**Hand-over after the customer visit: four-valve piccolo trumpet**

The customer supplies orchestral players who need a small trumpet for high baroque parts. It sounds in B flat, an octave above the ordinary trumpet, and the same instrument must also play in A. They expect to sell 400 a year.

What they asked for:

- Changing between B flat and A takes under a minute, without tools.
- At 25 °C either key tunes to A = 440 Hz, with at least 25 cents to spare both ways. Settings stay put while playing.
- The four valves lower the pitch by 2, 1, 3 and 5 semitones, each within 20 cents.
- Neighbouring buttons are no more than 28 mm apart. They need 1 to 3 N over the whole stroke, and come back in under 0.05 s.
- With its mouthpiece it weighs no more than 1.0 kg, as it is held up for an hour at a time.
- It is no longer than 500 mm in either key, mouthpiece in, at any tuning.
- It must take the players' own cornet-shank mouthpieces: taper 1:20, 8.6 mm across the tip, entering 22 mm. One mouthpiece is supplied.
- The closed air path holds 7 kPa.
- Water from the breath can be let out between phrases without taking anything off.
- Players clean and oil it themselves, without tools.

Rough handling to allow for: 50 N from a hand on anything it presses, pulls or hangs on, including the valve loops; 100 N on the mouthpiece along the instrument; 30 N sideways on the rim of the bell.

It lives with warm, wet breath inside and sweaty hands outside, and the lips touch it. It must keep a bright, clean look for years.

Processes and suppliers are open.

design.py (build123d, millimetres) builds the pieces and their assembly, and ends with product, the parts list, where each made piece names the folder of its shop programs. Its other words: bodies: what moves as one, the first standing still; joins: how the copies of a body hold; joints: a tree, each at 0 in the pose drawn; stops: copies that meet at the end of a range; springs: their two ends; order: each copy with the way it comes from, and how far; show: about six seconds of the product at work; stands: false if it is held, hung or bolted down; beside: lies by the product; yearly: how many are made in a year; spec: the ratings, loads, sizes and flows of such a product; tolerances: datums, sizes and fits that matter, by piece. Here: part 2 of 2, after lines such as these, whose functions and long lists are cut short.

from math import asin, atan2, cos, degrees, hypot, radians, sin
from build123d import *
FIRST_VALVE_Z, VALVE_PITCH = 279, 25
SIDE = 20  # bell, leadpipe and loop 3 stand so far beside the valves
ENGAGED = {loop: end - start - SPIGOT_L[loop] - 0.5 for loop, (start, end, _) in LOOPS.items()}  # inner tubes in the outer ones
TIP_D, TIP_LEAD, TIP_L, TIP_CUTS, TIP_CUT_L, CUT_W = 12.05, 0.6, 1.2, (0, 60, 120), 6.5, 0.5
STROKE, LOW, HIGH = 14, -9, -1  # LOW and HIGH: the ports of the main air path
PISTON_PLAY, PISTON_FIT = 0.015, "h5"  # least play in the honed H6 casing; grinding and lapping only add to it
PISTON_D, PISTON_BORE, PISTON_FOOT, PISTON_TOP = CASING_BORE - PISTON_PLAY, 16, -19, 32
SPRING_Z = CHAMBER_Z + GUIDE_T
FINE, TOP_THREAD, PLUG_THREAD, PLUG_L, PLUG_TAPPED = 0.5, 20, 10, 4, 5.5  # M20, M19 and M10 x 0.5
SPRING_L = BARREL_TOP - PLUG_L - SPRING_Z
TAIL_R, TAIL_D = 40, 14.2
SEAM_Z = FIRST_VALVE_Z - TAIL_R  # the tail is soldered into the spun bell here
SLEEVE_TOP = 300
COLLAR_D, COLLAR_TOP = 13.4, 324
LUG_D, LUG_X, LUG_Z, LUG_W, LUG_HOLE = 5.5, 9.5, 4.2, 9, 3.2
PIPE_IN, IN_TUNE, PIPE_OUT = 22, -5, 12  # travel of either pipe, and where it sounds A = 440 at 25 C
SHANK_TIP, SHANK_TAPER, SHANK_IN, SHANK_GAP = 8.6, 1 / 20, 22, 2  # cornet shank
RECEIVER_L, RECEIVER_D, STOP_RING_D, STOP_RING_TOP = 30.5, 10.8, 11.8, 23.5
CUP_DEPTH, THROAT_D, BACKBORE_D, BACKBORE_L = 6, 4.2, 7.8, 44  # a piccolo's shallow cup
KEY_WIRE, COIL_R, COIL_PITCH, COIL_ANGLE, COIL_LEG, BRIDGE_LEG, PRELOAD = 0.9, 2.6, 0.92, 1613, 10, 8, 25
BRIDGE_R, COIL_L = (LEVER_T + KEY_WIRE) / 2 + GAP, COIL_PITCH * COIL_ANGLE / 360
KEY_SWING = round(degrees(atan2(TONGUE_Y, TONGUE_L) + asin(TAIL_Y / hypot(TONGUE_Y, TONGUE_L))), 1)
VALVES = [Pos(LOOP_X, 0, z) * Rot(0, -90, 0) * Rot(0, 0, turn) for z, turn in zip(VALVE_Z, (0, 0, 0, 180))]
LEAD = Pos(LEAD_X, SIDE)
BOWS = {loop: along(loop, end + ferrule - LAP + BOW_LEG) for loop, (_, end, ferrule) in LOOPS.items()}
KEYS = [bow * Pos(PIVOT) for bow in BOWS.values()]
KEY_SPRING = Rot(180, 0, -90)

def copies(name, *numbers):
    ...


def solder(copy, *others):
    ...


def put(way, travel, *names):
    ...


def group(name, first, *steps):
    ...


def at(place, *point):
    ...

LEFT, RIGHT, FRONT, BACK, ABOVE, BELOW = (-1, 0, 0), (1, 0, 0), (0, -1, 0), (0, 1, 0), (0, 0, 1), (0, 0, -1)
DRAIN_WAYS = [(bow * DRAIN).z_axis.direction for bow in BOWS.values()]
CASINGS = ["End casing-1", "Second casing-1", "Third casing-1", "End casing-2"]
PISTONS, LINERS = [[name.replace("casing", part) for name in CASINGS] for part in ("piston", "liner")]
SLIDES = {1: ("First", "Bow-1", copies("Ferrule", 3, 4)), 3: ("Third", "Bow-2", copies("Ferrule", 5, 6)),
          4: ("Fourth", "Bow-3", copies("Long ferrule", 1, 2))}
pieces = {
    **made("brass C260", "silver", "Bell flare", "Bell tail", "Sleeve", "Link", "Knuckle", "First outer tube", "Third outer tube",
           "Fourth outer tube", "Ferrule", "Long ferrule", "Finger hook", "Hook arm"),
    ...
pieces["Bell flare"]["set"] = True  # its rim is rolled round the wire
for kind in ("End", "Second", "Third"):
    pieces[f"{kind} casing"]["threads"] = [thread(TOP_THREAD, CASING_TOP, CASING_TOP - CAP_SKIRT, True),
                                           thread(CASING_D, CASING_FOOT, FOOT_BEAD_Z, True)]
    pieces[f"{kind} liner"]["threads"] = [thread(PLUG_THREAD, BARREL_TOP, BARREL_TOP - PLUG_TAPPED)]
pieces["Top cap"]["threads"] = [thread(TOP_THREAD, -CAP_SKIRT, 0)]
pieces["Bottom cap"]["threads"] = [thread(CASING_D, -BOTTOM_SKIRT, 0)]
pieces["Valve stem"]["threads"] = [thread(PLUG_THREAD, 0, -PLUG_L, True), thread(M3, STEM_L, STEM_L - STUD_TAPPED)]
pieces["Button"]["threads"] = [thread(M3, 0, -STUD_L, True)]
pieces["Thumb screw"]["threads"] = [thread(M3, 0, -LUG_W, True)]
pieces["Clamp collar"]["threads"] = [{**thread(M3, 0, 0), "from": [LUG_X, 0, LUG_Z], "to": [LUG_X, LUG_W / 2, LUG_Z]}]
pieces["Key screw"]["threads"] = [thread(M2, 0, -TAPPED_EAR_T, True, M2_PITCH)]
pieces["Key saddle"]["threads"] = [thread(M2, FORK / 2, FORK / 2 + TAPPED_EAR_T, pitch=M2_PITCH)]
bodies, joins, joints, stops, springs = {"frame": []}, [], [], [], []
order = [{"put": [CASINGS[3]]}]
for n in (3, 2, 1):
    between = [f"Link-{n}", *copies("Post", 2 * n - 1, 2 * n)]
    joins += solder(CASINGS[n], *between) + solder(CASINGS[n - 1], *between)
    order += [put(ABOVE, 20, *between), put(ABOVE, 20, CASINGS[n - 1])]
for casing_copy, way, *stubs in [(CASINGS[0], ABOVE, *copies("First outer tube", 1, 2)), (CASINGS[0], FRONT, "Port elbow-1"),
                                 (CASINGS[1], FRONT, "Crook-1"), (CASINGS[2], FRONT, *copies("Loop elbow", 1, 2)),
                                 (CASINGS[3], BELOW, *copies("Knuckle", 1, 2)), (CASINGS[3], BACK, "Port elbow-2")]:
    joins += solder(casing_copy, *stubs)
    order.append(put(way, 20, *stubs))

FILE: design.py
for n in (1, 2):
    joins += solder(f"Third outer tube-{n}", f"Loop elbow-{n}", f"Loop brace-{n}", "Stay-1") + solder(f"Loop brace-{n}", CASINGS[3])
    joins += solder(f"Fourth outer tube-{n}", f"Knuckle-{n}", "Stay-2") + solder(f"Ferrule-{n}", f"Port elbow-{n}")
    joins += solder(f"Sleeve brace-{n}", CASINGS[n - 1], "Sleeve-1")

joins += solder("Sleeve-1", "Ferrule-2", "Clamp collar-1") + solder("Hook arm-1", "Hook post-1", "Finger hook-1") + solder(CASINGS[3], "Hook post-1")
joins += solder("Upper bell brace-1", CASINGS[1], "Bell tail-1") + solder("Lower bell brace-1", CASINGS[3], "Bell flare-1")
joins += solder("Bell tail-1", "Bell flare-1", "Ferrule-1") + solder("Rim wire-1", "Bell flare-1")
joins += solder("Receiver-1", "Leadpipe-1") + solder("Receiver-2", "A leadpipe-1")
order += [
    put(FRONT, 20, *copies("Loop brace", 1, 2)),
    put(BELOW, 40, *copies("Third outer tube", 1, 2), *copies("Fourth outer tube", 1, 2)),  # each pair on a mandrel with two parallel pins
    put(BELOW, 40, "Stay-1", "Stay-2"),
    put(LEFT, 20, *copies("Ferrule", 1, 2)),
    group("sleeve", "Sleeve-1", put(ABOVE, 20, "Clamp collar-1"), put(FRONT, 20, *copies("Sleeve brace", 1, 2))),
    {"put": ["@sleeve"], "path": [[-4, 0, 0], [0, 30, 0]]},
    put(LEFT, 25, "Hook post-1"), group("hook", "Hook arm-1", put(LEFT, 20, "Finger hook-1")), put(BACK, 20, "@hook"),
    group("bell", "Bell flare-1", put(ABOVE, SEAM_Z + 10, "Rim wire-1"), put(ABOVE, 20, "Bell tail-1"),
          put(BACK, 20, "Upper bell brace-1", "Lower bell brace-1")),
    {"put": ["@bell"], "path": [[-4, 0, 0], [0, -60, 0]]}]

# Each slide is soldered while its legs stand in their outer tubes, so they are parallel and in line. Their tongues hold its setting.
# It is airtight until the tongues' cuts show; beyond that it is drawn only to be taken out.
# The grease that seals slides and leadpipe, and the oil that seals the pistons, are no pieces
for loop, (name, bow_copy, ferrules) in SLIDES.items():
    body, inners, outer = f"slide {loop}", copies(f"{name} inner tube", 1, 2), f"{name} outer tube-1"
    pull = ABOVE if loop == 1 else BELOW
    bodies[body] = [bow_copy, *ferrules, *inners]
    joins += solder(ferrules[0], inners[0], bow_copy) + solder(ferrules[1], inners[1], bow_copy)
    joints.append({"name": body, "type": "slide", "on": "frame", "moves": body, "at": at(BOWS[loop], 0, 0), "axis": pull,
                   "range": [0, ENGAGED[loop] - TIP_L], "comes_out": True, "holds_by": [inners[0], outer]})
    stops.append({"joint": body, "at": 0, "between": [ferrules[0], outer]})
    order += [put(pull, ENGAGED[loop] + 2, *inners), put(pull, 20, *ferrules), put(pull, 20, bow_copy)]
order += [put(drain, 15, f"Nipple-{n}") for n, drain in enumerate(DRAIN_WAYS, 1)]
order += [put(ABOVE, 15, "Key saddle-1"), put(BELOW, 15, *copies("Key saddle", 2, 3))]

for n, (loop, place, drain) in enumerate(zip(BOWS, KEYS, DRAIN_WAYS), 1):
    pull, pin, head = (ABOVE, FRONT, BACK) if loop == 1 else (BELOW, BACK, FRONT)  # loop 1 points the other way
    body, key = f"slide {loop}", f"water key {loop}"
    nipple, saddle, lever, cork, coil, screw = (f"{part}-{n}" for part in ("Nipple", "Key saddle", "Water key", "Key cork", "Key spring", "Key screw"))
    bodies[body] += [nipple, saddle, coil, screw]
    bodies[key] = [lever, cork]
    joins += solder(f"Bow-{n}", nipple, saddle) + [[cork, lever, "glue"]]
    joints.append({"name": key, "type": "hinge", "on": body, "moves": key, "at": at(place, 0, 0), "axis": pin, "range": [0, KEY_SWING]})
    stops += [{"joint": key, "at": 0, "between": [cork, nipple]}, {"joint": key, "at": KEY_SWING, "between": [lever, saddle]}]
    springs.append({"copy": coil, "from": [body, at(place * KEY_SPRING * Rot(0, 0, COIL_ANGLE), COIL_R, COIL_LEG, BRIDGE_R + COIL_L)],
                    "to": [key, at(place * KEY_SPRING, COIL_R, -BRIDGE_LEG - BRIDGE_R)]})
    order += [group(key, lever, put(-drain, 10, cork)), put(pull, 20, coil), put(pull, 25, f"@{key}"), put(head, 20, screw)]

for n, (valve, piston_copy, liner_copy) in enumerate(zip(VALVES, PISTONS, LINERS), 1):
    body = f"valve {n}"
    bodies[body] = [piston_copy, liner_copy, *(f"{part}-{n}" for part in ("Valve stem", "Stem felt", "Button", "Pearl"))]
    joins += solder(piston_copy, liner_copy) + [[f"Pearl-{n}", f"Button-{n}", "glue"], [f"Cap felt-{n}", f"Top cap-{n}", "press"]]
    joints.append({"name": body, "type": "slide", "on": "frame", "moves": body, "at": at(valve, 0, 0), "axis": RIGHT, "range": [0, STROKE]})
    stops += [{"joint": body, "at": 0, "between": [f"Stem felt-{n}", f"Top cap-{n}"]},
              {"joint": body, "at": STROKE, "between": [f"Button-{n}", f"Cap felt-{n}"]}]
    springs.append({"copy": f"Valve spring-{n}", "from": ["frame", at(valve, 0, 0, SPRING_Z)], "to": [body, at(valve, 0, 0, SPRING_Z + SPRING_L)]})
    order += [group(body, liner_copy, put(LEFT, 100, piston_copy), put(valve.x_axis.direction, 25, f"Valve guide-{n}"),
                    put(LEFT, 40, f"Valve spring-{n}"), put(LEFT, 10, f"Valve stem-{n}"), put(LEFT, 30, f"Stem felt-{n}")),
              put(LEFT, 100, f"@{body}")]
order += [put(LEFT, 30, *copies(part, 1, 2, 3, 4)) for part in ("Top cap", "Cap felt", "Button", "Pearl")]
order += [put(RIGHT, 15, *copies("Bottom cap", 1, 2, 3, 4)),
          group("leadpipe", "Leadpipe-1", put(ABOVE, 10, "Receiver-1")), put(ABOVE, 80, "@leadpipe"),
          put(FRONT, 15, "Thumb screw-1"), put(ABOVE, 30, "Mouthpiece-1"),
          group("A pipe", "A leadpipe-1", put(BACK, 10, "Receiver-2")), put(BACK, 10, "@A pipe")]

bodies |= {"thumb screw": ["Thumb screw-1"], "leadpipe": ["Leadpipe-1", "Receiver-1"], "mouthpiece": ["Mouthpiece-1"]}
joints += [
    # The clamp is drawn unbent at 0: a third of a turn further in shuts its band on the pipe
    {"name": "clamp", "type": "screw", "on": "frame", "moves": "thumb screw", "at": at(LEAD, LUG_X, 0, SLEEVE_TOP + LUG_Z),
     "axis": FRONT, "pitch": FINE, "range": [0, 360 * LUG_W / FINE], "comes_out": True},
    {"name": "tuning", "type": "slide", "on": "frame", "moves": "leadpipe", "at": at(LEAD, 0, 0, COLLAR_TOP), "axis": ABOVE,
     "range": [-PIPE_IN, PIPE_OUT], "comes_out": True, "after": {"clamp": 180}, "holds_by": ["Clamp collar-1", "Leadpipe-1"]},
    {"name": "mouthpiece", "type": "slide", "on": "leadpipe", "moves": "mouthpiece", "at": at(LEAD, 0, 0, COLLAR_TOP + RECEIVER_L),
     "axis": ABOVE, "range": [0, SHANK_IN], "loose": True}]  # sticks in its taper
stops.append({"joint": "tuning", "at": -PIPE_IN, "between": ["Receiver-1", "Clamp collar-1"]})

THROAT = at(LEAD, 0, 0, COLLAR_TOP + RECEIVER_L - SHANK_IN + BACKBORE_L)
OUTLET = [TAIL_R, -SIDE, FIRST_VALVE_Z]  # in the bell's tail, which only widens from here to the open air

product = {
    "name": "Four-valve piccolo trumpet", "yearly": 400, "stands": False,
    "beside": ["A leadpipe-1", "Receiver-2"],
    "pieces": pieces, "bodies": bodies, "joins": joins, "joints": joints, "stops": stops, "springs": springs, "order": order,
    "show": [*({"move": {f"valve {n}": STROKE * (n in down) for n in (1, 2, 3, 4)}, "seconds": 0.45}
               for down in ([4], [1, 2], [1], [], [2, 3], [2], [1, 3], [])),
             {"move": {"water key 1": KEY_SWING, "water key 3": KEY_SWING, "water key 4": KEY_SWING, "clamp": 180}, "seconds": 0.6},
             {"move": {"water key 1": 0, "water key 3": 0, "water key 4": 0, "tuning": PIPE_OUT, "slide 4": 15}, "seconds": 0.9},
             {"move": {"tuning": IN_TUNE, "slide 4": 0}, "seconds": 0.7}, {"move": {"clamp": 0}, "seconds": 0.3}],
    "tolerances": {f"{kind} piston": {"features": [{"at": [0, PISTON_D / 2, 0], "size": PISTON_FIT}]} for kind in ("End", "Second", "Third")},
    "spec": {"size": [None, None, 393], "grams": 1000,
             "loads": [*({"joint": f"water key {loop}", "newtons": 50} for loop in BOWS),  # a finger's full force
                       {"joint": "valve 1", "newtons": 50}, {"on": "Finger hook-1", "newtons": 50, "way": ABOVE},
                       {"on": "Mouthpiece-1", "newtons": 100, "way": BELOW}, {"on": "Bell flare-1", "newtons": 30, "way": BACK}],
             "work": [{"drive": "valve 1", "by": "finger", "out": "valve 1", "travel": STROKE}],
             "flows": [{"of": "air", "bar": 0.07, "in": THROAT, "out": OUTLET, "bore": 3.5,
                        "open": {f"valve {n}": stroke for n in (1, 2, 3, 4)}} for stroke in (0, STROKE)]},
}
